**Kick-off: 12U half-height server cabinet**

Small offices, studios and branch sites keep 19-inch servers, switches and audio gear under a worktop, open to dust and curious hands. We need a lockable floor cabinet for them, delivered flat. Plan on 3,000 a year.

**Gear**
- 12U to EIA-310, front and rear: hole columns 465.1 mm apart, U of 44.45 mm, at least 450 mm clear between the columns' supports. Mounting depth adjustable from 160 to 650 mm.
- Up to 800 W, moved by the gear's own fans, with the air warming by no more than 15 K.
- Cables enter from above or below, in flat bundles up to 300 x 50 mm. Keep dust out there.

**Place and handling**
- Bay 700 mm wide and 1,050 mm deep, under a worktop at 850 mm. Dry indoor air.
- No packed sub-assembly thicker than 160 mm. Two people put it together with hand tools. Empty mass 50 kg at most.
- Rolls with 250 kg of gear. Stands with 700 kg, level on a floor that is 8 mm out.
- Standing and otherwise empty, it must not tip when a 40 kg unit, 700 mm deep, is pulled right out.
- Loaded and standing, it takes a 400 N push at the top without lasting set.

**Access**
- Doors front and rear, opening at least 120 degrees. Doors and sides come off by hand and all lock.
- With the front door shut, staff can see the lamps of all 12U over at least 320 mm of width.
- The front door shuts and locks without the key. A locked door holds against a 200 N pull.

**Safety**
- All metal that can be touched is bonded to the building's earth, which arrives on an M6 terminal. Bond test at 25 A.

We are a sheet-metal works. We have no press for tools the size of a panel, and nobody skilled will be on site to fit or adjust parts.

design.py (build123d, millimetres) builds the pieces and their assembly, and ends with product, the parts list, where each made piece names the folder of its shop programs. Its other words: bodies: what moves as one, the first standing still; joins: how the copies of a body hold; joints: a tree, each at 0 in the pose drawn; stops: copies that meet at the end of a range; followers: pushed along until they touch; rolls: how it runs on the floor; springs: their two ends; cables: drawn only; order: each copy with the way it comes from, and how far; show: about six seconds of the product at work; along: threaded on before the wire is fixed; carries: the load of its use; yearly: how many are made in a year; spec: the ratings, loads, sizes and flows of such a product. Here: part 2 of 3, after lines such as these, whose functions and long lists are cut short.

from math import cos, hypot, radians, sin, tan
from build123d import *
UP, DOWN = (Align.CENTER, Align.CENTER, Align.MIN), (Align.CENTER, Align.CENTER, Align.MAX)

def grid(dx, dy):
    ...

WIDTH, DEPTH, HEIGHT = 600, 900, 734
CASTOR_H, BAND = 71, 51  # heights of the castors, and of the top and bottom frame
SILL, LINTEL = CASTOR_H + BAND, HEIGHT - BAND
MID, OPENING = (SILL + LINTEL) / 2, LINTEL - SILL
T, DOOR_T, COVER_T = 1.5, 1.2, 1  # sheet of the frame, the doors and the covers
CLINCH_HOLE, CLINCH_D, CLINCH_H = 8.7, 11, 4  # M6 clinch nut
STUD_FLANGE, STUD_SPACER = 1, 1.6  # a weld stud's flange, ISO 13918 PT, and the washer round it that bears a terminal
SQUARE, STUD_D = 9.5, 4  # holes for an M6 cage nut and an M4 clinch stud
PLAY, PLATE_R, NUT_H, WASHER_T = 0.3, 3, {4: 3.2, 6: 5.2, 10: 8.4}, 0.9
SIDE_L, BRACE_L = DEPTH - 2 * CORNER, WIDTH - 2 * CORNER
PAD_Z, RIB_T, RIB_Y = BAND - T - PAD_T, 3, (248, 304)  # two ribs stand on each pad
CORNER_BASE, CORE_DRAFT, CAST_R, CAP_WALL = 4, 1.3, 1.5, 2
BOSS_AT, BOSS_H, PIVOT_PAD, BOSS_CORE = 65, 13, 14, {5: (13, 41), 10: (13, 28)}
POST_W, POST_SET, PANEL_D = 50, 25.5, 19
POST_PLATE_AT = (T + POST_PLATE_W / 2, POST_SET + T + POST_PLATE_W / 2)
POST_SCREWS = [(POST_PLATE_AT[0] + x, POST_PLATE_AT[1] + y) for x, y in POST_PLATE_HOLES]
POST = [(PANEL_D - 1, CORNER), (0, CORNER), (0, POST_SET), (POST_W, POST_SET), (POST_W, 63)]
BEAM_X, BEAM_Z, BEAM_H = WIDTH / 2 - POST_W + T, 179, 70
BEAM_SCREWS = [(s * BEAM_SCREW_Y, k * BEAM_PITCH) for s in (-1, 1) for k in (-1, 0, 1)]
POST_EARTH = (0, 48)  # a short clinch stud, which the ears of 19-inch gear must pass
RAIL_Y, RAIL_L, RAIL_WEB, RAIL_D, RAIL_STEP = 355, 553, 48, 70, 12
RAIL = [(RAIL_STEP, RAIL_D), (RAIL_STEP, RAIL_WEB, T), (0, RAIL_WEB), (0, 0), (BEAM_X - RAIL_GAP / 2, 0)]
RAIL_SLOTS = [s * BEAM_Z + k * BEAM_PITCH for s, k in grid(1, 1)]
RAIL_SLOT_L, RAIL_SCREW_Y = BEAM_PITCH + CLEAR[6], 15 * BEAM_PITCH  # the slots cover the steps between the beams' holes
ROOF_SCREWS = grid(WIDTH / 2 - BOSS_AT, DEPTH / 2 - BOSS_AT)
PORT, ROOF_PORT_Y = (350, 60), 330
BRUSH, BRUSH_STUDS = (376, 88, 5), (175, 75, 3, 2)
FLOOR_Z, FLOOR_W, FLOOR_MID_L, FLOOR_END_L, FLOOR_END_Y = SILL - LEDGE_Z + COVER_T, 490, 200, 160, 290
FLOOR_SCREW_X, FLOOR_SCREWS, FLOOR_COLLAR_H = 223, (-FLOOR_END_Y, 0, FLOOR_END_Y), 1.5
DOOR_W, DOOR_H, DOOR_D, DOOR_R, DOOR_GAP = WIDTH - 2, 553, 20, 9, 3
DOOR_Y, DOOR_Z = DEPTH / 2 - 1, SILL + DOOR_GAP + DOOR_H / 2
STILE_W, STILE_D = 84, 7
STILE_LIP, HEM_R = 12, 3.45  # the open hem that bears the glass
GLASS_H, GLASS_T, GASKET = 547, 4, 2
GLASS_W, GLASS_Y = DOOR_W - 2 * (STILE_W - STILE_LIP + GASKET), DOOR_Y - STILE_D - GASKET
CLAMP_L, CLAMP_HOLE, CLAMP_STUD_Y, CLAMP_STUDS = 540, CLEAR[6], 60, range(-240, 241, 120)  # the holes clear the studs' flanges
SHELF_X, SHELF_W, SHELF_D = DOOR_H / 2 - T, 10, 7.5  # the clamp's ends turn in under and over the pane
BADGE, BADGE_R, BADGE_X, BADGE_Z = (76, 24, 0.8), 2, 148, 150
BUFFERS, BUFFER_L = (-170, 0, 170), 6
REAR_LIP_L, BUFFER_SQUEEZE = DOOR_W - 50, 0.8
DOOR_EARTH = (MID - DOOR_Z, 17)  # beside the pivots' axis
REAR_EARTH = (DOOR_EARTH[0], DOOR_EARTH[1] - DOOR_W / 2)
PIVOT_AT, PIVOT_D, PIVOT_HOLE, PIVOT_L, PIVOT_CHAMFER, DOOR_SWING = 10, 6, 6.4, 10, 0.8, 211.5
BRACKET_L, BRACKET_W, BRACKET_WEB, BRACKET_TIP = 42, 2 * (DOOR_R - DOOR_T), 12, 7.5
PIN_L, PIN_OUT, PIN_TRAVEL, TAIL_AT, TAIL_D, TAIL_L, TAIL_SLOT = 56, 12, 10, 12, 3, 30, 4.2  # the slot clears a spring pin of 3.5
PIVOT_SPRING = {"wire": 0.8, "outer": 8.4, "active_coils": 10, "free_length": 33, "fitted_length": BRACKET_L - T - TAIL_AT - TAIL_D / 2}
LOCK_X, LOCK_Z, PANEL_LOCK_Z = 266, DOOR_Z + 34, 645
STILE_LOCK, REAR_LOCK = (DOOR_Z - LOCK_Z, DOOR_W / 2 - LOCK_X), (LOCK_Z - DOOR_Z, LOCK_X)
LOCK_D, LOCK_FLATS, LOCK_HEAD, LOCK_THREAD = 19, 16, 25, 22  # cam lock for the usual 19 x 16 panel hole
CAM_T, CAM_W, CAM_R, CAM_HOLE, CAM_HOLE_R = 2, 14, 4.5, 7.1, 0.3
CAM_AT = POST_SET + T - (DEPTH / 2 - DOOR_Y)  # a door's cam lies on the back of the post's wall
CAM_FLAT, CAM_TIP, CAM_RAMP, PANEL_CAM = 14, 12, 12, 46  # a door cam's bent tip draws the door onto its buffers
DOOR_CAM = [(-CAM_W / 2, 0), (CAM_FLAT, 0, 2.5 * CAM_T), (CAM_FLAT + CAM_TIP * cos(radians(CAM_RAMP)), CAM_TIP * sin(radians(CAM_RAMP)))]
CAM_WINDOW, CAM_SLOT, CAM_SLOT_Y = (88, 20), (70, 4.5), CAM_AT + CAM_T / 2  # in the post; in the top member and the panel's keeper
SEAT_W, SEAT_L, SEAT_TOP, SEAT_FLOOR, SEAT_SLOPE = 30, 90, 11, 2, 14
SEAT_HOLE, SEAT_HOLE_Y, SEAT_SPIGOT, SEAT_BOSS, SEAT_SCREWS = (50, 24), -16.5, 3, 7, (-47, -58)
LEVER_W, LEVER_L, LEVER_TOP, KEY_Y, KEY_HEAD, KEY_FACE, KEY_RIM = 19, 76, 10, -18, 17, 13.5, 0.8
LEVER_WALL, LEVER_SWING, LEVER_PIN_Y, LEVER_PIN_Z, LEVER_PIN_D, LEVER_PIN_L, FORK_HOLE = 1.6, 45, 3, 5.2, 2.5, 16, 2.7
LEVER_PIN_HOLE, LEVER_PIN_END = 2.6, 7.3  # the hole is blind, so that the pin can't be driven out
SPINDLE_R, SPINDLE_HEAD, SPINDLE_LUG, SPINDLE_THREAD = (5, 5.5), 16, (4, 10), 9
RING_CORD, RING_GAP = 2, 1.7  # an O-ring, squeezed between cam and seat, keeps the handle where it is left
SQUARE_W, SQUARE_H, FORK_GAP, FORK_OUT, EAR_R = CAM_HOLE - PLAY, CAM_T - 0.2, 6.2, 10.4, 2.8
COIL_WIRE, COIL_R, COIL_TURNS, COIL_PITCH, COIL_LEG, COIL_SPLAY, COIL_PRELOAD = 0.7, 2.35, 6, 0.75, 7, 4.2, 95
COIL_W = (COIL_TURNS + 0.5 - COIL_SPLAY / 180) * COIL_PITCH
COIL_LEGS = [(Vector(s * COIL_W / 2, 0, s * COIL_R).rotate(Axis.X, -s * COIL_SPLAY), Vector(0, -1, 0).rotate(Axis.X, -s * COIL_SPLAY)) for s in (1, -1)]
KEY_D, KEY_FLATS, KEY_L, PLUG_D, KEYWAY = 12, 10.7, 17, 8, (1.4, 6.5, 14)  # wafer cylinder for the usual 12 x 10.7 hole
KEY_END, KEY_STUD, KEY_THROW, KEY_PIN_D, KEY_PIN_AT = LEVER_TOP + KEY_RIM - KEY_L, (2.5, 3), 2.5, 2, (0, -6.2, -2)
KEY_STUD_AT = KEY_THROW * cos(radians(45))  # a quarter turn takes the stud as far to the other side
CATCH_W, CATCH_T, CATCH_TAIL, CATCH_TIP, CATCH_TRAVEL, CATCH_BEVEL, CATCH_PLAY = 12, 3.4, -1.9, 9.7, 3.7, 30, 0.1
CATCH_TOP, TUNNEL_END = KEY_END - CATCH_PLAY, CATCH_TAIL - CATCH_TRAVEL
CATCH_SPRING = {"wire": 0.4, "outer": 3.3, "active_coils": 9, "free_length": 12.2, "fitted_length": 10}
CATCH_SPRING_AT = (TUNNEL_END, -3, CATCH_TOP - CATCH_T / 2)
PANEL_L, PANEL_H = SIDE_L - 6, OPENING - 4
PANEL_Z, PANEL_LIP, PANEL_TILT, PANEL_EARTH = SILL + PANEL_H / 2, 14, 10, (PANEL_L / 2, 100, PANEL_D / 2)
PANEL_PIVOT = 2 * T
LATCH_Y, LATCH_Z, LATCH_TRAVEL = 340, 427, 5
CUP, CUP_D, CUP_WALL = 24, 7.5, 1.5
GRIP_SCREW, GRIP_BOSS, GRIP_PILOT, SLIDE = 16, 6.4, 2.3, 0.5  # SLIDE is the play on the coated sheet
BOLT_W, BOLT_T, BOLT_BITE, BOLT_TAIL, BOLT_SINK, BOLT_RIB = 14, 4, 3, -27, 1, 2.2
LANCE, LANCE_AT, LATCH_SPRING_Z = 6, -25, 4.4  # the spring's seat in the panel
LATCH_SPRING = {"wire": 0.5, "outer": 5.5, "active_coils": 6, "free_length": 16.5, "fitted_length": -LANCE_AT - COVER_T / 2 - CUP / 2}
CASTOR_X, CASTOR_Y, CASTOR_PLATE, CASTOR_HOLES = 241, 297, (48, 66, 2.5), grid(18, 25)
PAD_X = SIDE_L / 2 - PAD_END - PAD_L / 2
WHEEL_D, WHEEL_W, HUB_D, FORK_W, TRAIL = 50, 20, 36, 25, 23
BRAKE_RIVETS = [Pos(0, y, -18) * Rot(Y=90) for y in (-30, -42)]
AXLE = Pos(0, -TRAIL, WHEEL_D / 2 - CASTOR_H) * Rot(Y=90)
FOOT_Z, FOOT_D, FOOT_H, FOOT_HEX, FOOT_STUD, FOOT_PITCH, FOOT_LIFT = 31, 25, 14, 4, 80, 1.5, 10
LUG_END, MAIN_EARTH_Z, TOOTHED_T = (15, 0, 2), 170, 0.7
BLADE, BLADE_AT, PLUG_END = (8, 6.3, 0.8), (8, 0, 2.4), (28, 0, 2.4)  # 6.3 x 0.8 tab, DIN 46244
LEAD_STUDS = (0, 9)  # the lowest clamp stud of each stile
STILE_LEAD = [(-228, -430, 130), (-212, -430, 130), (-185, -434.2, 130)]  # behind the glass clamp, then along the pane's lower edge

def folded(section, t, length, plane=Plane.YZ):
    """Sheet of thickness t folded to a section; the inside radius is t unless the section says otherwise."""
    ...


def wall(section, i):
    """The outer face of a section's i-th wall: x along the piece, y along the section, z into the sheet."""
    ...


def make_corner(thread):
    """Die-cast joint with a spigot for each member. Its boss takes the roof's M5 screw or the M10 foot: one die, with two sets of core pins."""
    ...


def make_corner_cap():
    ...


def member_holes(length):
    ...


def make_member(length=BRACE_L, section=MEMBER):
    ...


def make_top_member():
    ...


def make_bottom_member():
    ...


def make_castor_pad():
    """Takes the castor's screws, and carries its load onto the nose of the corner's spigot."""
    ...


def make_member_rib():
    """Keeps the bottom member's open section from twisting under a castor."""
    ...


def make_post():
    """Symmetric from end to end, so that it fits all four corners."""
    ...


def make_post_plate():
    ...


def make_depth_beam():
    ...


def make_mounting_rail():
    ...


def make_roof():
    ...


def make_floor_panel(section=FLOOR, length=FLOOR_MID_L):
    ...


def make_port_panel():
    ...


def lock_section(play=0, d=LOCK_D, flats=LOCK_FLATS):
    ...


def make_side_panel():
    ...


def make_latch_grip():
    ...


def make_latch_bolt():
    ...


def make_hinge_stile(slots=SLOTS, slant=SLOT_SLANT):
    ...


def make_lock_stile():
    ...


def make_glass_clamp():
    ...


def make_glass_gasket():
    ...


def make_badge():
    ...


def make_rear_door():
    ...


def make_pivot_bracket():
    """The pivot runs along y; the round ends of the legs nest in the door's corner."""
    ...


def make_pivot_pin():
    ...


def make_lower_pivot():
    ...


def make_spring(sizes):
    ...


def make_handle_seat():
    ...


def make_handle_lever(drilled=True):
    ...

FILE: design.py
def make_lever_catch():
    with BuildPart() as catch:
        with BuildSketch(Plane.XY.offset(CATCH_TOP)), Locations(((CATCH_TAIL + CATCH_TIP) / 2, 0)):
            RectangleRounded(CATCH_TIP - CATCH_TAIL, CATCH_W, 0.5)
        extrude(amount=-CATCH_T, taper=1)
        with BuildSketch(Plane.XY.offset(CATCH_TOP)):
            with Locations((KEY_STUD_AT - KEY_STUD[0] / 2, (KEY_STUD_AT + KEY_THROW) / 2)):  # long enough to give way with the plug locked
                RectangleRounded(KEY_STUD[0] + CATCH_TRAVEL + PLAY, KEY_STUD[0] + 1.3, 0.5, align=(Align.MIN, Align.CENTER))
            with Locations(CATCH_SPRING_AT[:2]):
                RectangleRounded(CATCH_SPRING["fitted_length"], CATCH_SPRING["outer"] + PLAY, 0.5, align=(Align.MIN, Align.CENTER))
        extrude(amount=-CATCH_T, taper=-1, mode=Mode.SUBTRACT)
        with BuildSketch(Plane.XZ), Locations((CATCH_TIP, CATCH_TOP - 0.6)):
            Polygon((0, 0), (-CATCH_T * tan(radians(CATCH_BEVEL)), -CATCH_T), (0, -CATCH_T), align=None)
        extrude(amount=CATCH_W, both=True, mode=Mode.SUBTRACT)
    return catch.part


def make_handle_spindle(drilled=True):
    with BuildPart() as spindle:
        Cylinder(SPINDLE_HEAD / 2, SEAT_FLOOR, align=UP)
        with Locations(Rot(Z=-135)):
            Box(*SPINDLE_LUG, SEAT_FLOOR, align=(Align.CENTER, Align.MIN, Align.MIN))
        with BuildPart():  # the fork's ears
            with BuildSketch(Plane.YZ):
                with Locations((LEVER_PIN_Y, LEVER_PIN_Z)):
                    Circle(EAR_R)
                    Trapezoid(2 * EAR_R + PLAY, LEVER_PIN_Z - SEAT_FLOOR, 87, align=(Align.CENTER, Align.MAX))
            extrude(amount=FORK_OUT / 2, both=True)
            with BuildSketch(Plane.XY.offset(SEAT_FLOOR)), GridLocations((FORK_GAP + FORK_OUT) / 2, 0, 2, 1):
                Rectangle((FORK_OUT - FORK_GAP) / 2, SPINDLE_HEAD)
            extrude(amount=LEVER_TOP, taper=1, mode=Mode.INTERSECT)
        Cone(*SPINDLE_R, CAM_AT, align=DOWN)
        with Locations((0, 0, -CAM_AT)):
            Box(SQUARE_W, SQUARE_W, SQUARE_H, align=DOWN)
        with Locations((0, 0, -CAM_AT - SQUARE_H)):
            Cylinder(2, SPINDLE_THREAD, align=UP, mode=Mode.SUBTRACT)
            with Locations((0, 0, SPINDLE_THREAD)):  # cored from the head
                Cone(1.8, 2.15, CAM_AT + SQUARE_H + SEAT_FLOOR - SPINDLE_THREAD, align=UP, mode=Mode.SUBTRACT)
        if drilled:
            with Locations(Pos(0, LEVER_PIN_Y, LEVER_PIN_Z) * Rot(Y=90)):
                Hole(FORK_HOLE / 2)
    return spindle.part


def make_lever_spring():
    with BuildPart() as spring:
        with Locations(Rot(Y=90)):
            Cylinder(COIL_R + COIL_WIRE / 2, COIL_W + COIL_WIRE)
            Hole(COIL_R - COIL_WIRE / 2)
        for root, way in COIL_LEGS:
            with Locations(Plane(root, z_dir=way)):
                Cylinder(COIL_WIRE / 2 - 0.01, COIL_LEG, align=UP)
    return spring.part


def make_door_cam():
    with BuildPart() as cam:
        add(folded(DOOR_CAM, CAM_T, CAM_W, Plane.XZ))
        ends = cam.faces().sort_by(Axis.X)
        fillet([edge for end in (ends[0], ends[-1]) for edge in end.edges().sort_by(SortBy.LENGTH)[:2]], CAM_R)
        with BuildSketch():
            RectangleRounded(CAM_HOLE, CAM_HOLE, CAM_HOLE_R)
        extrude(amount=CAM_T, mode=Mode.SUBTRACT)
    return cam.part


def make_panel_cam():
    with BuildPart() as cam:
        with BuildSketch():
            with Locations(((PANEL_CAM - CAM_W / 2) / 2, 0)):
                RectangleRounded(PANEL_CAM + CAM_W / 2, CAM_W, CAM_R)
            RectangleRounded(CAM_HOLE, CAM_HOLE, CAM_HOLE_R, mode=Mode.SUBTRACT)
        extrude(amount=CAM_T)
    return cam.part


# ---------------------------------------------------------------- bought parts
def make_rod(d, length, bore=0, align=UP):
    with BuildPart() as rod:
        Cylinder(d / 2, length, align=align)
        if bore:
            Cylinder(bore / 2, length, align=align, mode=Mode.SUBTRACT)
    return rod.part


def make_screw(d, length, head, high, socket=0, flange=0):
    """Button head with a hexagon socket, or pan head with a cross recess."""
    top, rim = (head / 4, high), (head / 2, high * (0.15 if socket else 0.4))
    with BuildPart() as screw:
        with BuildSketch(Plane.XZ):
            with BuildLine():
                Polyline(top, (0, high), (0, -length), (0.4 * d, -length), (d / 2, 0.1 * d - length), (d / 2, 0), (head / 2, 0), rim)
                RadiusArc(rim, top, -0.45 * head)
            make_face()
        revolve(axis=Axis.Z)
        if flange:
            Cylinder(flange / 2, 0.2 * d, align=UP)
        with BuildSketch(Plane.XY.offset(high)):
            if socket:
                RegularPolygon(socket / 2, 6, major_radius=False)
            else:
                Rectangle(0.45 * head, 0.1 * head)
                Rectangle(0.1 * head, 0.45 * head)
        extrude(amount=-0.6 * high, mode=Mode.SUBTRACT)
    return screw.part


def make_nut(d, flats, high, flange=0):
    with BuildPart() as nut:
        with BuildSketch():
            RegularPolygon(flats / 2, 6, major_radius=False)
        extrude(amount=high)
        if flange:
            Cylinder(flange / 2, 1, align=UP)
        Hole(d / 2)
    return nut.part


def make_weld_stud(d, length):
    with BuildPart() as stud:
        Cylinder(d / 2, length, align=UP)
        Cylinder((d + 1.5) / 2, STUD_FLANGE, align=UP)
    return stud.part


def make_lever_pin():
    with BuildPart() as pin:
        Cylinder(LEVER_PIN_D / 2, LEVER_PIN_L, align=UP)
        Cylinder(LEVER_PIN_HOLE / 2 + 0.05, 3, align=UP)  # knurled
    return pin.part

def make_o_ring():
    with BuildPart() as ring:
        Torus(SPINDLE_R[0] + RING_CORD / 2, RING_CORD / 2)
    return ring.part


def make_clinch_nut():
    with BuildPart() as nut:
        Cylinder(CLINCH_D / 2, CLINCH_H, align=UP)
        Cylinder(CLINCH_HOLE / 2, 0.9, align=DOWN)
        Hole(3)
    return nut.part


def make_cage_nut():
    with BuildPart() as nut:
        Box(13, 12, 5.5, align=UP)
        with GridLocations(SQUARE - 0.5, 0, 2, 1):
            Box(0.5, 8, T - 0.1, align=DOWN)
        Hole(3)
    return nut.part


def make_brush():
    with BuildPart() as brush:
        with BuildSketch():
            RectangleRounded(*BRUSH[:2], 3)
            Rectangle(*PORT, mode=Mode.SUBTRACT)
            with GridLocations(*BRUSH_STUDS):
                Circle(2.5, mode=Mode.SUBTRACT)
        extrude(amount=BRUSH[2])
        with BuildSketch(), GridLocations(7, PORT[1] / 2 + 0.5, 50, 2):
            Rectangle(6.4, PORT[1] / 2)
        extrude(amount=3)
    return brush.part


def make_glass():
    with BuildPart() as glass:
        Box(GLASS_W, GLASS_T, GLASS_H)
    return glass.part


def make_setting_block():
    with BuildPart() as block:
        Box(SHELF_X - GLASS_H / 2, SHELF_W, GLASS_T, align=(Align.MIN, Align.MAX, Align.MIN))
    return block.part


def make_buffer():
    with BuildPart() as buffer:
        with Locations((0, 2.2, DOOR_D - 4)):
            Box(BUFFER_L, 6, DOOR_Y - DEPTH / 2 + POST_SET + BUFFER_SQUEEZE - DOOR_D + 4, align=UP)
        with Locations((0, DOOR_T / 2)):
            Box(BUFFER_L, DOOR_T - 0.3, DOOR_D, align=UP, mode=Mode.SUBTRACT)
    return buffer.part


def make_earth_lug():
    with BuildPart() as lug:
        Cylinder(4, 1, align=UP)
        Box(8, 4, 1, align=(Align.MIN, Align.CENTER, Align.MIN))
        with Locations(Pos(LUG_END) * Rot(Y=90)):
            Cylinder(2, 8, align=DOWN)
        Hole(2.15)
    return lug.part


def make_earth_tab():
    with BuildPart() as tab:
        Cylinder(4, 1, align=UP)
        with BuildSketch(Plane.XZ):
            Polygon((0, 0), (5.5, 0), (7.5, 2), (BLADE_AT[0], 2), (BLADE_AT[0], 2.8), (7, 2.8), (5.2, 1), (0, 1), align=None)
        extrude(amount=2.5, both=True)
        with Locations(BLADE_AT):
            Box(*BLADE, align=(Align.MIN, Align.CENTER, Align.CENTER))
        Hole(2.15)
    return tab.part


def make_earth_plug():
    with BuildPart() as plug, Locations(BLADE_AT):
        Box(PLUG_END[0] - BLADE_AT[0], 7.6, 3.6, align=(Align.MIN, Align.CENTER, Align.CENTER))
        Box(BLADE[0], BLADE[1], BLADE[2] - 0.04, align=(Align.MIN, Align.CENTER, Align.CENTER), mode=Mode.SUBTRACT)
    return plug.part


def make_lock_body():
    with BuildPart() as body:
        Cone(LOCK_HEAD / 2 - 2.5, LOCK_HEAD / 2, 3, align=DOWN)
        extrude(lock_section(), amount=LOCK_THREAD)
        Hole(6.1)
    return body.part


def make_lock_plug():
    with BuildPart() as plug:
        with Locations((0, 0, -3)):
            Cylinder(6, CAM_AT + 3, align=UP)
            Box(1.6, 7, 4, align=UP, mode=Mode.SUBTRACT)
        with Locations((0, 0, CAM_AT)):
            Box(SQUARE_W, SQUARE_W, SQUARE_H, align=UP)
        with Locations((0, 0, CAM_AT + CAM_T)):
            Cylinder(2, 11, align=DOWN, mode=Mode.SUBTRACT)
    return plug.part


def make_key_barrel():
    """Its flats keep it from turning, and a pin in its cross groove from being drawn."""
    with BuildPart() as barrel:
        with BuildSketch(Plane.XY.offset(KEY_END)):
            add(lock_section(0, KEY_D, KEY_FLATS))
        extrude(amount=KEY_L - KEY_RIM)
        with Locations((0, 0, LEVER_TOP)):
            Cone(KEY_HEAD / 2, KEY_HEAD / 2 - 0.6, KEY_RIM, align=UP)
        with Locations((0, 0, LEVER_TOP + PLAY)):
            Cylinder(KEY_FACE / 2 + 0.1, KEY_RIM, align=UP, mode=Mode.SUBTRACT)
        Hole(PLUG_D / 2 + 0.1)
        with Locations(Pos(KEY_PIN_AT) * Rot(Y=90)):
            Hole(KEY_PIN_D / 2 + 0.05)
    return barrel.part


def make_key_plug():
    with BuildPart() as plug:
        with Locations((0, 0, LEVER_TOP + KEY_RIM)):
            Cylinder(PLUG_D / 2, KEY_L, align=DOWN)
            Cylinder(KEY_FACE / 2, KEY_RIM - PLAY, align=DOWN)
            Box(*KEYWAY, align=DOWN, mode=Mode.SUBTRACT)
        with Locations((KEY_STUD_AT, KEY_STUD_AT, KEY_END)):
            Cylinder(KEY_STUD[0] / 2, KEY_STUD[1], align=DOWN)
    return plug.part


def make_castor_plate():
    with BuildPart() as plate:
        with BuildSketch():
            RectangleRounded(*CASTOR_PLATE[:2], 6)
            with Locations(*CASTOR_HOLES):
                Circle(3.5, mode=Mode.SUBTRACT)
        extrude(amount=-CASTOR_PLATE[2])
        Cylinder(19, 7, align=DOWN)
    return plate.part


def make_castor_fork(brake=False):
    with BuildPart() as fork:
        with BuildSketch(Plane.YZ):
            with Locations((-TRAIL, WHEEL_D / 2 - CASTOR_H)):
                Circle(7.5)
            Polygon((17, -17), (17, -10), (-47 if brake else -24, -10), (-47 if brake else -24, -22), align=None)
            make_hull()
        extrude(amount=FORK_W / 2, both=True)
        with Locations((0, 0, -13)):
            Box(FORK_W - 4, 100, 50, align=DOWN, mode=Mode.SUBTRACT)
        with Locations((0, 0, -7)):
            Cone(17, 21, 10, align=DOWN)
        if brake:
            with Locations((0, -56, -10)):
                Box(WHEEL_W + 2, 34, 3, align=DOWN)
            with Locations(BRAKE_RIVETS):
                Hole(1.5)
        with Locations(AXLE):
            Hole(3)
    return fork.part


def make_castor_axle():
    with BuildPart() as axle:
        Cylinder(3, FORK_W)
        with BuildSketch(Plane.XY.offset(FORK_W / 2)):
            RegularPolygon(5, 6, major_radius=False)
        extrude(amount=4)
        mirror(about=Plane.XY)
    return axle.part


def make_brake_rivet():
    with BuildPart() as rivet:
        Cylinder(1.5, FORK_W)
        with Locations((0, 0, FORK_W / 2)):
            Cone(3.5, 2.5, 1.2, align=UP)
        mirror(about=Plane.XY)
    return rivet.part


def make_castor_tyre():
    with BuildPart() as tyre:
        Cylinder(WHEEL_D / 2, WHEEL_W)
        fillet(tyre.edges().filter_by(GeomType.CIRCLE), 5)
        Hole(HUB_D / 2)
    return tyre.part


def make_foot_stud():
    with BuildPart() as stud:
        with BuildSketch():
            RegularPolygon(7, 6, major_radius=False)
        extrude(amount=FOOT_HEX)
        Cylinder(5, FOOT_HEX + FOOT_STUD, align=UP)
    return stud.part


def make_foot_pad():
    with BuildPart() as pad:
        Cylinder(FOOT_D / 2, FOOT_H, align=DOWN)
        fillet(pad.edges().filter_by(GeomType.CIRCLE), 1.5)
    return pad.part


# ---------------------------------------------------------------- places
def at(origin, x, z):
    return Location(Plane(origin, x_dir=x, z_dir=z))


X, Y, Z = Vector(1, 0, 0), Vector(0, 1, 0), Vector(0, 0, 1)
FLIP, OVER = Rot(X=180), Pos(0, 0, 2 * MID) * Rot(Y=180)
TWO = [Rot(), Rot(Z=180)]  # front and rear, or left and right
FOUR = [turn * over for turn in TWO for over in (Rot(), OVER)]  # front left, front right, rear right, rear left
TOP_CORNERS = [turn * Pos(s * WIDTH / 2, -DEPTH / 2, LINTEL) * Rot(Z=45 + 45 * s) for turn in TWO for s in (-1, 1)]
CORNERS = TOP_CORNERS + [OVER * TOP_CORNERS[i] for i in (1, 0, 3, 2)]
BRACES = [p * Pos(0, -DEPTH / 2, LINTEL) for p in FOUR]
TOP_MEMBERS = [p * at((-WIDTH / 2, 0, LINTEL), -Y, Z) for p in TWO]
BOTTOM_MEMBERS = [p * at((-WIDTH / 2, 0, SILL), Y, -Z) for p in TWO]
POSTS = [p * at((-WIDTH / 2, -DEPTH / 2, MID), Z, Y) for p in FOUR]
POST_ENDS = [p * Pos(-WIDTH / 2, -DEPTH / 2) * at((*POST_PLATE_AT, z), *axes) for p in FOUR for z, *axes in ((SILL, X, Z), (LINTEL, -Y, -Z))]
BEAMS = [p * at((-BEAM_X, 0, MID + s * BEAM_Z), -Y, -X) for p in TWO for s in (-1, 1)]
RAILS = [p * at((-BEAM_X, -RAIL_Y, MID), Z, Y) for p in FOUR]
RAIL_SCREWS = [p * wall(RAIL, 2).location * Pos(x, RAIL_SCREW_Y - RAIL_Y) for p in RAILS for x in RAIL_SLOTS]
ROOF = Pos(0, 0, HEIGHT) * FLIP
FLOORS = [Pos(0, 0, FLOOR_Z) * FLIP] + [p * Pos(0, -FLOOR_END_Y, FLOOR_Z) * FLIP for p in TWO]
BRUSHES = [ROOF * Pos(0, s * ROOF_PORT_Y, COVER_T) for s in (-1, 1)] + [p * FLIP for p in FLOORS[1:]]
BRUSH_STUD_PLACES = [p * q for p in BRUSHES for q in GridLocations(*BRUSH_STUDS).locations]
CASTORS = [Pos(x, y, CASTOR_H) for y, x in grid(CASTOR_Y, CASTOR_X)]
FEET = [p * Pos(BOSS_AT, BOSS_AT, FOOT_Z + FOOT_H - LINTEL) for p in TOP_CORNERS]
STILES = [at((s * DOOR_W / 2, -DOOR_Y, DOOR_Z), -s * Z, Y) for s in (-1, 1)]
CLAMP_STUD_PLACES = [p * Pos(x, CLAMP_STUD_Y, DOOR_T) for p in STILES for x in CLAMP_STUDS]
STILE_LUGS = [at((CLAMP_STUD_PLACES[i] * Pos(0, 0, T + WASHER_T)).position, -Z, Y) for i in LEAD_STUDS]  # for the lead between the stiles
REAR = TWO[1] * at((0, -DOOR_Y, DOOR_Z), Z, Y)
PIVOTS = [p * Pos(PIVOT_AT - WIDTH / 2, PIVOT_AT - DEPTH / 2, DOOR_Z) for p in TWO]
PIVOT_TOPS = [p * Pos(0, 0, DOOR_H / 2) for p in PIVOTS]
HANDLE = at((LOCK_X, -DOOR_Y, LOCK_Z), X, -Y)
LEVER_PIN, KEY = HANDLE * Pos(0, LEVER_PIN_Y, LEVER_PIN_Z), HANDLE * Pos(0, KEY_Y)
COIL_TIPS = [LEVER_PIN * Pos(root + way * COIL_LEG) for root, way in COIL_LEGS]
PANELS = [p * at((-WIDTH / 2, 0, PANEL_Z), Y, X) for p in TWO]
PANEL_FEET = [p * Pos(0, -PANEL_H / 2, PANEL_PIVOT) for p in PANELS]
LATCHES = [p * Pos(0, LATCH_Z - PANEL_Z) * turn * Pos(LATCH_Y, 0) for p in PANELS for turn in TWO]
LOCKS = [REAR * Pos(*REAR_LOCK)] + [p * Pos(0, PANEL_LOCK_Z - PANEL_Z) for p in PANELS]
CAMS = [HANDLE * FLIP * Pos(0, 0, CAM_AT)] + [p * Pos(0, 0, CAM_AT) * Rot(Z=90) for p in LOCKS]
SEAT_SCREW_PLACES = [HANDLE * Pos(0, y, -DOOR_T) * FLIP for y in SEAT_SCREWS]
POST_STUDS = [p * wall(POST, 3).location * Pos(*POST_EARTH, T) * FLIP for p in POSTS]  # for the earth leads
STILE_STUD = STILES[0] * Pos(*DOOR_EARTH, DOOR_T)
EARTH_STUDS = [REAR * Pos(*REAR_EARTH), *[p * Pos(PANEL_EARTH) * Rot(Y=-90) for p in PANELS]]
TERMINALS = [at((p * Pos(0, 0, z)).position, -Z, p.z_axis.direction)  # four posts, two doors, two side panels
             for p, z in zip([*POST_STUDS, STILE_STUD, *EARTH_STUDS], [*4 * [T], STUD_SPACER, DOOR_T, COVER_T, COVER_T])]
MAIN_EARTH = at((-LOCK_X, DEPTH / 2 - POST_SET, MAIN_EARTH_Z), X, Y)  # for the building's earth, behind the rear door

if __name__ == "__main__":
    top_corner, bottom_corner, cap = make_corner(5), make_corner(10), make_corner_cap()
    brace, top_member, bottom_member = make_member(), make_top_member(), make_bottom_member()
    rib, pad, clinch_nut = make_member_rib(), make_castor_pad(), make_clinch_nut()
    post, post_plate, beam, rail = make_post(), make_post_plate(), make_depth_beam(), make_mounting_rail()
    port_panel, brush, clamp, gasket, buffer = make_port_panel(), make_brush(), make_glass_clamp(), make_glass_gasket(), make_buffer()
    panel, grip, bolt, latch_spring = make_side_panel(), make_latch_grip(), make_latch_bolt(), make_spring(LATCH_SPRING)
    bracket, pivot_pin, tail = make_pivot_bracket(), make_pivot_pin(), make_rod(TAIL_D, TAIL_L)
    lower_pivot, pivot_spring = make_lower_pivot(), make_spring(PIVOT_SPRING)
    door_cam, panel_cam, lock_body, lock_plug = make_door_cam(), make_panel_cam(), make_lock_body(), make_lock_plug()
    m6, m5, m4, tapping = make_screw(6, 10, 10, 3.3, 4, 13.6), make_screw(5, 8, 9.5, 3.7), make_screw(4, 8, 8, 3.1), make_screw(2.9, 9.5, 5.5, 2.4)
    stud, long_stud, nut, stop_nut = make_rod(STUD_D, 8), make_rod(STUD_D, 12), make_nut(4, 7, NUT_H[4]), make_nut(4, 7, 5)
    weld_stud, flange_nut, block = make_weld_stud(STUD_D, 10), make_nut(4, 7, 5.5, 10), make_setting_block()
    lug, earth_tab, earth_plug, washer = make_earth_lug(), make_earth_tab(), make_earth_plug(), make_rod(10.2, WASHER_T, 4.1)
    cage_nut, lock_nut, spacer = make_cage_nut(), make_nut(LOCK_D, 22, 4), make_rod(12, STUD_SPACER, 6.4)
    toothed, lock_washer = make_rod(11, TOOTHED_T, 6.4), make_rod(25, TOOTHED_T, LOCK_D + 0.4)
    castor_plate, fork, braked_fork, axle, rivet = make_castor_plate(), make_castor_fork(), make_castor_fork(True), make_castor_axle(), make_brake_rivet()
    hub, tyre, castor_screw = make_rod(HUB_D, WHEEL_W + 0.5, 6.2, Align.CENTER), make_castor_tyre(), make_screw(6, 10, 10.5, 3.3, 4)
    foot_stud, foot_pad, foot_nut = make_foot_stud(), make_foot_pad(), make_nut(10, 16, NUT_H[10])
    assembly = Compound(children=[
        *[p * top_corner for p in CORNERS[:4]],  # Top corner
        *[p * bottom_corner for p in CORNERS[4:]],  # Bottom corner
        *[p * cap for p in CORNERS],  # Corner cap
        *[p * brace for p in BRACES],  # Cross brace
        *[p * top_member for p in TOP_MEMBERS],  # Top member
        *[p * bottom_member for p in BOTTOM_MEMBERS],  # Bottom member
        *[p * Pos(0, WIDTH / 2 - CASTOR_X, PAD_Z) * turn * Pos(-PAD_X, 0) * Rot(Z=180) * pad for p in BOTTOM_MEMBERS for turn in TWO],  # Castor pad
        *[p * at((s * y - RIB_T / 2, 0, 0), Y, X) * rib for p in BOTTOM_MEMBERS for s in (-1, 1) for y in RIB_Y],  # Member rib
        *[p * post for p in POSTS],  # Post
        *[p * post_plate for p in POST_ENDS],  # Post plate
        *[p * beam for p in BEAMS],  # Depth beam
        *[p * Pos(*q, T) * clinch_nut for p in BEAMS for q in BEAM_SCREWS],  # Beam nut
        *[p * rail for p in RAILS],  # Mounting rail
        *[p * Pos(*q) * FLIP * m6 for p in TOP_MEMBERS + BOTTOM_MEMBERS for q in member_holes(SIDE_L)],  # Member screw
        *[p * Pos(*q) * FLIP * m6 for p in BRACES for q in member_holes(BRACE_L)],  # Brace screw
        *[p * Pos(s * (OPENING / 2 + CORNER_BASE), *q) * Rot(Y=90 * s) * m6 for p in POSTS for s in (-1, 1) for q in POST_SCREWS],  # Post screw
        *[p * Pos(*q, -T) * FLIP * m6 for p in BEAMS for q in BEAM_SCREWS],  # Beam screw
        *[p * Pos(0, 0, T) * m6 for p in RAIL_SCREWS],  # Rail screw
        *[p * Pos(0, 0, -T) * FLIP * cage_nut for p in RAIL_SCREWS],  # Cage nut
        ROOF * make_roof(),  # Roof-1
        *[Pos(*q, HEIGHT) * m5 for q in ROOF_SCREWS],  # Roof screw
        FLOORS[0] * make_floor_panel(),  # Floor panel-1
        *[p * port_panel for p in FLOORS[1:]],  # Port panel
        *[Pos(x, y, FLOOR_Z) * m5 for x in (-FLOOR_SCREW_X, FLOOR_SCREW_X) for y in FLOOR_SCREWS],  # Floor screw
        *[p * brush for p in BRUSHES],  # Brush
        *[p * Pos(0, 0, -COVER_T) * long_stud for p in BRUSH_STUD_PLACES],  # Brush stud
        *[p * Pos(0, 0, BRUSH[2]) * stop_nut for p in BRUSH_STUD_PLACES],  # Brush nut
        *[p * castor_plate for p in CASTORS],  # Castor plate
        *[p * braked_fork for p in CASTORS[:2]],  # Braked castor fork
        *[p * q * rivet for p in CASTORS[:2] for q in BRAKE_RIVETS],  # Brake rivet
        *[p * fork for p in CASTORS[2:]],  # Castor fork
        *[p * AXLE * axle for p in CASTORS],  # Castor axle
        *[p * AXLE * hub for p in CASTORS],  # Castor wheel
        *[p * AXLE * tyre for p in CASTORS],  # Castor tyre

        *[p * Pos(*q, -CASTOR_PLATE[2]) * FLIP * toothed for p in CASTORS for q in CASTOR_HOLES],  # Castor washer
        *[p * Pos(*q, -CASTOR_PLATE[2] - TOOTHED_T) * FLIP * castor_screw for p in CASTORS for q in CASTOR_HOLES],  # Castor screw, thread lock
        *[p * foot_stud for p in FEET],  # Foot stud
        *[p * foot_pad for p in FEET],  # Foot pad
        *[p * Pos(0, 0, FOOT_HEX) * foot_nut for p in FEET],  # Foot nut

        STILES[0] * make_hinge_stile(),  # Hinge stile-1
        STILES[1] * make_lock_stile(),  # Lock stile-1
        Pos(0, GLASS_T / 2 - GLASS_Y, DOOR_Z) * make_glass(),  # Door glass-1
        *[p * Pos(0, STILE_W - STILE_LIP, STILE_D) * gasket for p in STILES],  # Glass gasket
        *[p * Pos(-SHELF_X, STILE_W, STILE_D + GASKET) * block for p in STILES],  # Setting block
        *[p * Pos(0, CLAMP_STUD_Y, DOOR_T) * clamp for p in STILES],  # Glass clamp
        *[p * weld_stud for p in CLAMP_STUD_PLACES],  # Clamp stud
        *[p * Pos(0, 0, T + WASHER_T + (i in LEAD_STUDS)) * flange_nut for i, p in enumerate(CLAMP_STUD_PLACES)],  # Clamp nut
        at((BADGE_X, -GLASS_Y, BADGE_Z), X, -Y) * make_badge(),  # Badge-1
        REAR * make_rear_door(),  # Rear door-1
        *[p * STILES[1] * Pos(x, 0) * buffer for p in TWO for x in BUFFERS],  # Door buffer
        *[p * at((0, 0, s * DOOR_H / 2), -s * X, -Y) * bracket for p in PIVOTS for s in (1, -1)],  # Pivot bracket
        *[p * Pos(0, 0, PIN_OUT) * Rot(Z=90) * pivot_pin for p in PIVOT_TOPS],  # Pivot pin
        *[p * Pos(0, -PIVOT_SPRING["outer"] / 2 - 0.5, -TAIL_AT) * Rot(X=-90) * tail for p in PIVOT_TOPS],  # Pivot tail
        *[p * Pos(0, 0, T - BRACKET_L) * pivot_spring for p in PIVOT_TOPS],  # Pivot spring
        *[p * Pos(0, 0, -(DOOR_H + DOOR_GAP) / 2) * lower_pivot for p in PIVOTS],  # Lower pivot
        HANDLE * make_handle_seat(),  # Handle seat-1
        *[p * Pos(0, 0, WASHER_T) * m4 for p in SEAT_SCREW_PLACES],  # Seat screw
        HANDLE * make_handle_spindle(),  # Handle spindle-1
        HANDLE * make_handle_lever(),  # Handle lever-1
        HANDLE * Pos(0, 0, RING_GAP / 2 - CAM_AT) * make_o_ring(),  # Spindle ring-1
        LEVER_PIN * Pos(LEVER_PIN_END - LEVER_PIN_L, 0) * Rot(Y=90) * make_lever_pin(),  # Lever pin-1
        LEVER_PIN * make_lever_spring(),  # Lever spring-1
        KEY * make_key_barrel(),  # Key barrel-1
        KEY * make_key_plug(),  # Key plug-1
        KEY * Pos(KEY_PIN_AT) * Rot(Y=90) * make_rod(KEY_PIN_D, 12, align=Align.CENTER),  # Key pin-1
        KEY * make_lever_catch(),  # Lever catch-1
        KEY * Pos(CATCH_SPRING_AT) * Rot(Y=90) * make_spring(CATCH_SPRING),  # Catch spring-1
        *[p * door_cam for p in CAMS[:2]],  # Door cam
        *[p * panel_cam for p in CAMS[2:]],  # Panel cam
        *[p * Pos(0, 0, CAM_T + WASHER_T) * m4 for p in CAMS],  # Cam screw
        *[p * washer for p in [p * Pos(0, 0, CAM_T) for p in CAMS] + SEAT_SCREW_PLACES + [p * Pos(0, 0, T) for p in CLAMP_STUD_PLACES]],  # Serrated washer
        *[p * lock_body for p in LOCKS],  # Lock body
        *[p * lock_plug for p in LOCKS],  # Lock plug
        *[p * Pos(0, 0, t) * lock_washer for p, t in zip(LOCKS, (DOOR_T, COVER_T, COVER_T))],  # Lock washer
        *[p * Pos(0, 0, t + TOOTHED_T) * lock_nut for p, t in zip(LOCKS, (DOOR_T, COVER_T, COVER_T))],  # Lock nut
        *[p * panel for p in PANELS],  # Side panel
        *[p * grip for p in LATCHES],  # Latch grip
        *[p * bolt for p in LATCHES],  # Latch bolt
        *[p * Pos(GRIP_SCREW, 0, CUP_D + BOLT_T - BOLT_SINK) * tapping for p in LATCHES],  # Latch screw
        *[p * Pos(LANCE_AT + COVER_T / 2, 0, LATCH_SPRING_Z) * Rot(Y=90) * latch_spring for p in LATCHES],  # Latch spring
        *[p * stud for p in POST_STUDS],  # Post stud
        STILE_STUD * weld_stud,  # Stile stud-1
        *[p * stud for p in EARTH_STUDS],  # Earth stud
        STILE_STUD * spacer,  # Earth washer-1
        *[p * lug for p in TERMINALS[:4] + STILE_LUGS],  # Earth lug
        *[p * earth_tab for p in TERMINALS[4:]],  # Earth tab
        *[p * earth_plug for p in TERMINALS[4:]],  # Earth plug
        *[p * Pos(0, 0, 1) * nut for p in TERMINALS],  # Earth nut
        MAIN_EARTH * make_weld_stud(6, 12),  # Main earth stud-1
        MAIN_EARTH * Pos(0, 0, STUD_FLANGE) * toothed,  # Main earth washer-1
        MAIN_EARTH * Pos(0, 0, STUD_FLANGE + TOOTHED_T) * make_nut(6, 10, NUT_H[6]),  # Main earth nut-1
    ])


# ---------------------------------------------------------------- product
def copies(piece, *numbers):
    return [f"{piece}-{n}" for n in numbers]


def span(piece, first, last):
    return copies(piece, *range(first, last + 1))


def put(names, way=None, travel=30, **more):
    return {"put": names, **({"from": way, "travel": travel} if way else {}), **more}


def group(name, *steps):
    return {"group": name, "steps": list(steps)}


def joint(kind, body, on, place, axis, limits=None, **more):
    """A joint has the name of the body that it moves."""
    return {"name": body, "type": kind, "on": on, "moves": body, "at": place.position, "axis": axis, **({"range": limits} if limits else {}), **more}


def made(material, finish, *pieces, **more):
    return {piece: {"folder": piece.lower().replace(" ", "_"), "material": material, "finish": finish, **more} for piece in pieces}


def bought(name, finish, *pieces, **more):
    return {piece: {"bought": name, "finish": finish, **more} for piece in pieces}


def thread(d, pitch, z0, z1, male=False, axis=(0, 0)):
    return [{"male": male, "d": d, "pitch": pitch, "from": [*axis, z0], "to": [*axis, z1]}]


BLACK, PLASTIC, ZINC, DARK, STEEL = "#2b2b2e paint", "#262628 plastic", "zinc steel", "blackened steel", "steel DC01"
SIDES, DOORS, EACH = ("left", "right"), ("front", "rear"), (1, 2, 3, 4)
FORKS = copies("Braked castor fork", 1, 2) + copies("Castor fork", 1, 2)
OUT = (-X, X)  # outward at the left and the right side
SIDE_POSTS = (1, 4), (3, 2)  # front and rear as each side sees them
UNLOCKED = {"front": {"key": 90, "lever": LEVER_SWING, "handle": 90}, "rear": {"rear lock": 90}}
CASTOR = "swivel castor 50 mm, double ball race, 120 kg"


def side_frame(i):
    """Steps that build the left (0) or right (1) side frame."""
    side, out, along, posts, ends = SIDES[i], OUT[i], Y * (2 * i - 1), SIDE_POSTS[i], (2 * i + 1, 2 * i + 2)
    steps = [group(f"pad {n}", put([f"Castor pad-{n}"]), put(copies("Member rib", 2 * n - 1, 2 * n), Z)) for n in ends]
    pads = [put([f"@pad {n}"], way, 140) for n, way in zip(ends, (along, -along))]
    for kind, way, screw, inside in ("Bottom", Z, 9 + 4 * i, pads), ("Top", -Z, 1 + 4 * i, []):
        near, far = copies(f"{kind} corner", 1 + 2 * i, 4 - 2 * i)
        steps.append(group(f"{side} {kind.lower()}", put([f"{kind} member-{i + 1}"]), *inside, put([near], along, 70), put([far], -along, 70),
                           put(span("Member screw", screw, screw + 3), way)))
    for n in posts:
        main_earth = [put(["Main earth stud-1"], Y)] if n == 4 else []
        steps.append(group(f"post {n}", put([f"Post-{n}"]), put([f"Post stud-{n}"], path=[12 * out, 40 * (Y if n < 3 else -Y)]), *main_earth,
                           put([f"Post plate-{2 * n - 1}"], Z * (-1) ** n), put([f"Post plate-{2 * n}"], -Z * (-1) ** n)))
    steps += [group(f"beam {n}", put([f"Depth beam-{n}"]), put(span("Beam nut", 6 * n - 5, 6 * n), out, 40)) for n in ends]
    lower, upper = ([f"Post screw-{4 * n - k - 2 * ((n + top) % 2)}" for n in posts for k in (0, 1)] for top in (0, 1))
    return [*steps, group(f"{side} frame", put([f"@post {posts[0]}"]), *[put([f"@beam {n}"], -along, 60) for n in ends], put([f"@post {posts[1]}"], -along, 60),
                          put(span("Beam screw", 12 * i + 1, 12 * i + 12), -out),
                          put([f"@{side} bottom"], -Z), put(lower, -Z, 60), put([f"@{side} top"], Z), put(upper, Z, 60))]


def castor_fork(n):
    return [FORKS[n - 1], f"Castor axle-{n}", *(copies("Brake rivet", 2 * n - 1, 2 * n) if n < 3 else [])]


def with_brushes(name, panel, first, last, inward):
    studs = 6 * first - 5, 6 * last
    return group(name, put([panel]), put(span("Brush stud", *studs), -inward), put(span("Brush", first, last), inward), put(span("Brush nut", *studs), inward))


def cam_lock(n, inward):
    return [put([f"Lock body-{n}", f"Lock plug-{n}"], -inward, 40), *[put([f"{piece}-{n}"], inward, 40) for piece in ("Lock washer", "Lock nut")]]


def earth(n, inward):
    """A post's lead has a ring lug; at a door or side panel it pulls off a tab."""
    terminal, plug = ("Earth lug", []) if n < 5 else ("Earth tab", [put([f"Earth plug-{n - 4}"], -Z, 15)])
    stack = ["Earth washer-1"] * (n == 5) + [f"{terminal}-{(n - 1) % 4 + 1}", f"Earth nut-{n}"]
    return [*[put([piece], inward, 15) for piece in stack], *plug]


def hang(n):
    """A door is set on its lower pivot and stood up."""
    inward, across, foot = Y * (3 - 2 * n), X * (3 - 2 * n), PIVOTS[n - 1].position - Z * DOOR_H / 2
    return [put([f"@{DOORS[n - 1]} door"], path=[12 * Z, -100 * inward], turn={"at": foot, "axis": across, "angle": 4}),
            put([f"Pivot pin-{n}"], Z, 70), put([f"Pivot tail-{n}"], path=[32 * inward, 22 * across, 27 * inward, 100 * across, 60 * inward]),
            *[put([f"{piece}-{n}"], path=[43 * inward, -80 * across]) for piece in ("Door cam", "Serrated washer", "Cam screw")]]


def side_panel(i):
    """A side panel is hooked in at its foot and stood up."""
    name, out, along, latches = f"{SIDES[i]} panel", OUT[i], PANELS[i].x_axis.direction, (2 * i + 1, 2 * i + 2)
    keeper = (PANELS[i] * Pos(0, PANEL_H / 2, CAM_SLOT_Y)).position
    return [group(name, put([f"Side panel-{i + 1}"]), put([f"Earth stud-{i + 2}"], along), *cam_lock(i + 2, -out), *earth(i + 7, -along)),
            put([f"@{name}"], path=[2.8 * out + 18 * Z, 100 * out], turn={"at": PANEL_FEET[i].position, "axis": -along, "angle": PANEL_TILT - 1}),
            put(copies("Latch spring", *latches), -out, 100),
            *[put([f"Latch bolt-{n}"], path=[-8 * LATCHES[n - 1].x_axis.direction, -100 * out]) for n in latches],
            put(copies("Latch grip", *latches), out), put(copies("Latch screw", *latches), -out, 100),
            put([f"Panel cam-{i + 1}"], path=[-out - 14 * Z, -100 * out], turn={"at": keeper, "axis": -along, "angle": 4}),
            *[put([f"{piece}-{i + 3}"], -out, 100) for piece in ("Serrated washer", "Cam screw")]]


def stop(name, place, *pair):
    return {"joint": name, "at": place, "between": pair}


def spring(copy, body, start, moving_body, end):
    return {"copy": copy, "from": [body, start.position], "to": [moving_body, end.position]}


def earth_lead(post, tab, body, side, loop):
    """4 mm2, from a post, round its edge, to a door or a side panel."""
    start, end = (TERMINALS[post] * Pos(LUG_END)).position, (TERMINALS[tab] * Pos(PLUG_END)).position
    loop = [["frame", *[(side * Pos(v)).position for v in point]] for point in loop]
    return {"d": 3.5, "finish": "green plastic", "through": [["frame", start, -Z], *loop, [body, end, Z]]}


def stile_lead():
    """4 mm2, between the front door's stiles, glued to the pane."""
    start, end = [(p * Pos(LUG_END)).position for p in STILE_LUGS]
    run = [Vector(s * x, y, z) for s in (1, -1) for x, y, z in STILE_LEAD[::s]]
    return {"d": 3.5, "finish": "green plastic", "through": [["front door", *point] for point in ((start, -Z), *[(v, X) for v in run], (end, Z))]}


product = {
    "name": "12U knock-down 19-inch server cabinet",
    "yearly": 3000,
    "pieces": {
        **made("aluminium A380", BLACK, "Top corner"),
        **made("aluminium A380", BLACK, "Bottom corner", threads=thread(10, FOOT_PITCH, BAND - COVER_T, BOSS_CORE[10][1], axis=(BOSS_AT, BOSS_AT))),
        **made(STEEL, BLACK, "Cross brace", "Top member", "Bottom member", "Post", "Depth beam", "Roof", "Floor panel", "Port panel", "Side panel",
               "Hinge stile", "Lock stile", "Glass clamp", "Rear door", "Pivot bracket"),
        **made(STEEL, ZINC, "Mounting rail"),
        **made("structural steel S355", ZINC, "Door cam", "Panel cam"),
        **made("mild steel S235", BLACK, "Post plate", "Castor pad", "Member rib"),
        **made("free-cutting steel 11SMnPb30", ZINC, "Pivot pin", "Lower pivot"),
        **made("zinc", "chrome", "Handle seat", "Handle lever", "Handle spindle", "Lever catch"),
        **made("spring steel", DARK, "Lever spring", "Catch spring", "Latch spring"),
        **made("stainless steel 304", "stainless steel", "Pivot spring"),
        **made("ABS", PLASTIC, "Corner cap", "Latch grip"),
        **made("acetal (POM)", PLASTIC, "Latch bolt"),
        **made("PC", "black plastic", "Badge"),
        **made("rubber EPDM", "black rubber", "Glass gasket"),
        # The serrations lock these screws and cut the coat, which earths the frame, rails, roof and floor
        **bought("serrated flange button screw M6x10", DARK, "Member screw", "Brace screw", "Post screw", "Beam screw", "Rail screw",
                 material="steel", threads=thread(6, 1, 0, -10, True)),
        **bought("serrated pan head screw M5x8", DARK, "Roof screw", "Floor screw", material="steel", threads=thread(5, 0.8, 0, -8, True)),
        **bought("ISO7380 M6x10", DARK, "Castor screw, thread lock"),
        **bought("CLINCH M6", BLACK, "Beam nut"),
        **bought("ISO7045 M4x8", ZINC, "Seat screw", "Cam screw"),
        **bought("TAPPING 2.9x9.5", ZINC, "Latch screw"),
        **bought("serrated spring washer NF E 25-511 M4", ZINC, "Serrated washer", material="spring steel"),
        **bought("STUD M4x12", BLACK, "Brush stud"),
        **bought("STUD M4x8", ZINC, "Post stud", "Earth stud"),
        **bought("weld stud M4x10 ISO 13918 PT", "copper", "Clamp stud", "Stile stud",
                 material="mild steel S235", threads=thread(4, 0.7, STUD_FLANGE, 10, True)),
        **bought("weld stud M6x12 ISO 13918 PT", "copper", "Main earth stud", material="mild steel S235", threads=thread(6, 1, STUD_FLANGE, 12, True)),
        **bought("toothed washer DIN 6798 A 6.4", ZINC, "Main earth washer", "Castor washer", material="spring steel"),
        **bought("ISO10511 M4", DARK, "Brush nut"),
        **bought("nylon-insert flange nut M4", DARK, "Clamp nut", material="steel", threads=thread(4, 0.7, 0, 5.5)),
        **bought("ISO7089 M6", ZINC, "Earth washer"),
        **bought("ISO4032 M4", DARK, "Earth nut"),
        **bought("ISO4032 M6", ZINC, "Main earth nut"),
        **bought("ISO4032 M10", ZINC, "Foot nut"),
        **bought("earthing cage nut M6 for 9.5 square holes", ZINC, "Cage nut", material="steel", threads=thread(6, 1, 0, 5.5)),
        **bought("spring pin ISO 8752 3x30", DARK, "Pivot tail", material="spring steel"),
        **bought("spring pin ISO 8752 2x12", DARK, "Key pin", material="spring steel"),
        **bought("hinge pin 2.5 x 16, one end knurled", ZINC, "Lever pin", material="steel"),
        **bought("ORING 10x2", "black rubber", "Spindle ring"),
        **bought("self-adhesive EPDM setting block 10 x 4 x 1.5", "black rubber", "Setting block", material="rubber"),
        **bought("toughened glass 450 x 547 x 4, edges ground", "#5c6468 clear", "Door glass", material="glass"),
        **bought("cable brush insert 350 x 60", "#141414 plastic", "Brush", material="PA6", grams=70),
        **bought("push-on edge buffer", "black rubber", "Door buffer", material="rubber"),
        **bought("toothed ring terminal M4", "tin", "Earth lug", material="copper"),
        **bought("toothed earthing tab 6.3 x 0.8 with M4 eye", "tin", "Earth tab", material="brass"),
        **bought("push-on receptacle 6.3 DIN 46245, 4 mm2", "tin", "Earth plug", material="brass"),
        **bought("five-wafer key cylinder 12 x 17 with drive stud, quarter turn", "nickel", "Key barrel", "Key plug", material="zinc"),
        **bought("cam lock 19 x 26, quarter turn", "chrome", "Lock body", material="zinc", threads=thread(LOCK_D, 1, 0, LOCK_THREAD, True)),
        **bought("cam lock 19 x 26, quarter turn", "chrome", "Lock plug", material="zinc", threads=thread(4, 0.7, CAM_AT + CAM_T, CAM_AT + CAM_T - 11)),
        **bought("cam lock nut M19x1", ZINC, "Lock nut", material="steel", threads=thread(LOCK_D, 1, 0, 4)),
        **bought("inner-toothed washer for 19 mm cam lock", ZINC, "Lock washer", material="spring steel"),
        **bought(CASTOR, BLACK, "Castor plate", "Castor fork", "Braked castor fork", material="steel"),
        **bought(CASTOR, ZINC, "Castor axle", "Brake rivet", material="steel"),
        **bought(CASTOR, "white plastic", "Castor wheel", material="PA6"),
        **bought(CASTOR, "black plastic", "Castor tyre", material="PA6"),
        **bought("levelling foot M10x80", DARK, "Foot stud", material="steel", threads=thread(10, FOOT_PITCH, FOOT_HEX, FOOT_HEX + FOOT_STUD, True)),
        **bought("levelling foot M10x80", "black plastic", "Foot pad", material="PA6"),
    },

    "bodies": {
        "frame": [],
        "front door": ["Hinge stile-1", "Lock stile-1", "Door glass-1", "Badge-1", "Handle seat-1", "Pivot spring-1", *span("Serrated washer", 5, 16),
                       *[f"{piece}-{n}" for piece in ("Glass gasket", "Setting block", "Glass clamp", "Pivot bracket", "Seat screw") for n in (1, 2)],
                       *span("Clamp stud", 1, 10), *span("Clamp nut", 1, 10), *span("Door buffer", 1, 3),
                       "Stile stud-1", "Earth washer-1", "Earth tab-1", "Earth plug-1", "Earth nut-5", *copies("Earth lug", 5, 6)],
        "handle": ["Handle spindle-1", "Spindle ring-1", "Door cam-1", "Serrated washer-1", "Cam screw-1", "Lever spring-1"],
        "lever": ["Handle lever-1", "Lever pin-1", "Key barrel-1", "Key pin-1", "Catch spring-1"],
        "key": ["Key plug-1"],
        "catch": ["Lever catch-1"],
        "rear door": ["Rear door-1", "Lock body-1", "Lock washer-1", "Lock nut-1", "Pivot spring-2", "Earth stud-1", "Earth tab-2", "Earth plug-2", "Earth nut-6",
                      *span("Door buffer", 4, 6), *copies("Pivot bracket", 3, 4)],
        "rear lock": ["Lock plug-1", "Door cam-2", "Serrated washer-2", "Cam screw-2"],
        **{f"{door} pin": [f"Pivot pin-{n}", f"Pivot tail-{n}"] for n, door in enumerate(DOORS, 1)},
        **{f"{side} panel": [f"Side panel-{n}", f"Lock body-{n + 1}", f"Lock washer-{n + 1}", f"Lock nut-{n + 1}", *copies("Latch spring", 2 * n - 1, 2 * n),
                             f"Earth stud-{n + 1}", f"Earth tab-{n + 2}", f"Earth plug-{n + 2}", f"Earth nut-{n + 6}"] for n, side in enumerate(SIDES, 1)},
        **{f"{side} lock": [f"Lock plug-{n + 1}", f"Panel cam-{n}", f"Serrated washer-{n + 2}", f"Cam screw-{n + 2}"] for n, side in enumerate(SIDES, 1)},
        **{f"latch {n}": [f"Latch grip-{n}", f"Latch bolt-{n}", f"Latch screw-{n}"] for n in EACH},
        **{f"fork {n}": castor_fork(n) for n in EACH},
        **{f"wheel {n}": [f"Castor wheel-{n}", f"Castor tyre-{n}"] for n in EACH},
        **{f"foot {n}": [f"Foot stud-{n}", f"Foot pad-{n}"] for n in EACH},
        **{f"foot nut {n}": [f"Foot nut-{n}"] for n in EACH},
    },

    "joins": [
        *[[f"Corner cap-{n + 4 * k}", f"{kind} corner-{n}", "snap"] for k, kind in enumerate(("Top", "Bottom")) for n in EACH],
        *[[f"Post plate-{2 * n - k}", f"Post-{n}", "weld"] for n in EACH for k in (0, 1)],  # MIG fillets
        *[[f"Member rib-{n}", other, "weld"] for n in range(1, 9) for other in (f"Castor pad-{(n + 1) // 2}", f"Bottom member-{(n + 3) // 4}")],  # MIG stitches
        *[[f"Pivot bracket-{n}", "Hinge stile-1" if n < 3 else "Rear door-1", "weld"] for n in EACH],  # TIG fillets
        *[[f"Clamp stud-{n}", "Hinge stile-1" if n < 6 else "Lock stile-1", "weld"] for n in range(1, 11)],  # studs by capacitor discharge
        ["Stile stud-1", "Hinge stile-1", "weld"], ["Main earth stud-1", "Post-4", "weld"],
        *[[f"Post stud-{n}", f"Post-{n}", "press"] for n in EACH],
        *[[f"Beam nut-{6 * n - k}", f"Depth beam-{n}", "press"] for n in EACH for k in range(6)],
        *[[f"Brush stud-{6 * n - k}", sheet, "press"] for n, sheet in enumerate(("Roof-1", "Roof-1", "Port panel-1", "Port panel-2"), 1) for k in range(6)],
        *[[f"Earth stud-{n}", sheet, "press"] for n, sheet in enumerate(["Rear door-1", *copies("Side panel", 1, 2)], 1)],
        *[[f"Earth plug-{n}", f"Earth tab-{n}", "press"] for n in EACH],
        *[[f"Door buffer-{n}", "Lock stile-1" if n < 4 else "Rear door-1", "clamp"] for n in range(1, 7)],
        *[[f"Setting block-{n}", f"Glass clamp-{n}", "glue"] for n in (1, 2)],  # the pane stands on one, and the lock stile hangs on the other
        *[[f"Glass gasket-{n}", other, "glue"] for n, stile in ((1, "Hinge stile-1"), (2, "Lock stile-1")) for other in (stile, "Door glass-1")],  # on primer
        *[[f"Pivot tail-{n}", f"Pivot pin-{n}", "press"] for n in (1, 2)],
        ["Badge-1", "Door glass-1", "glue"], ["Lever pin-1", "Handle lever-1", "press"], ["Key pin-1", "Handle lever-1", "press"],
    ],
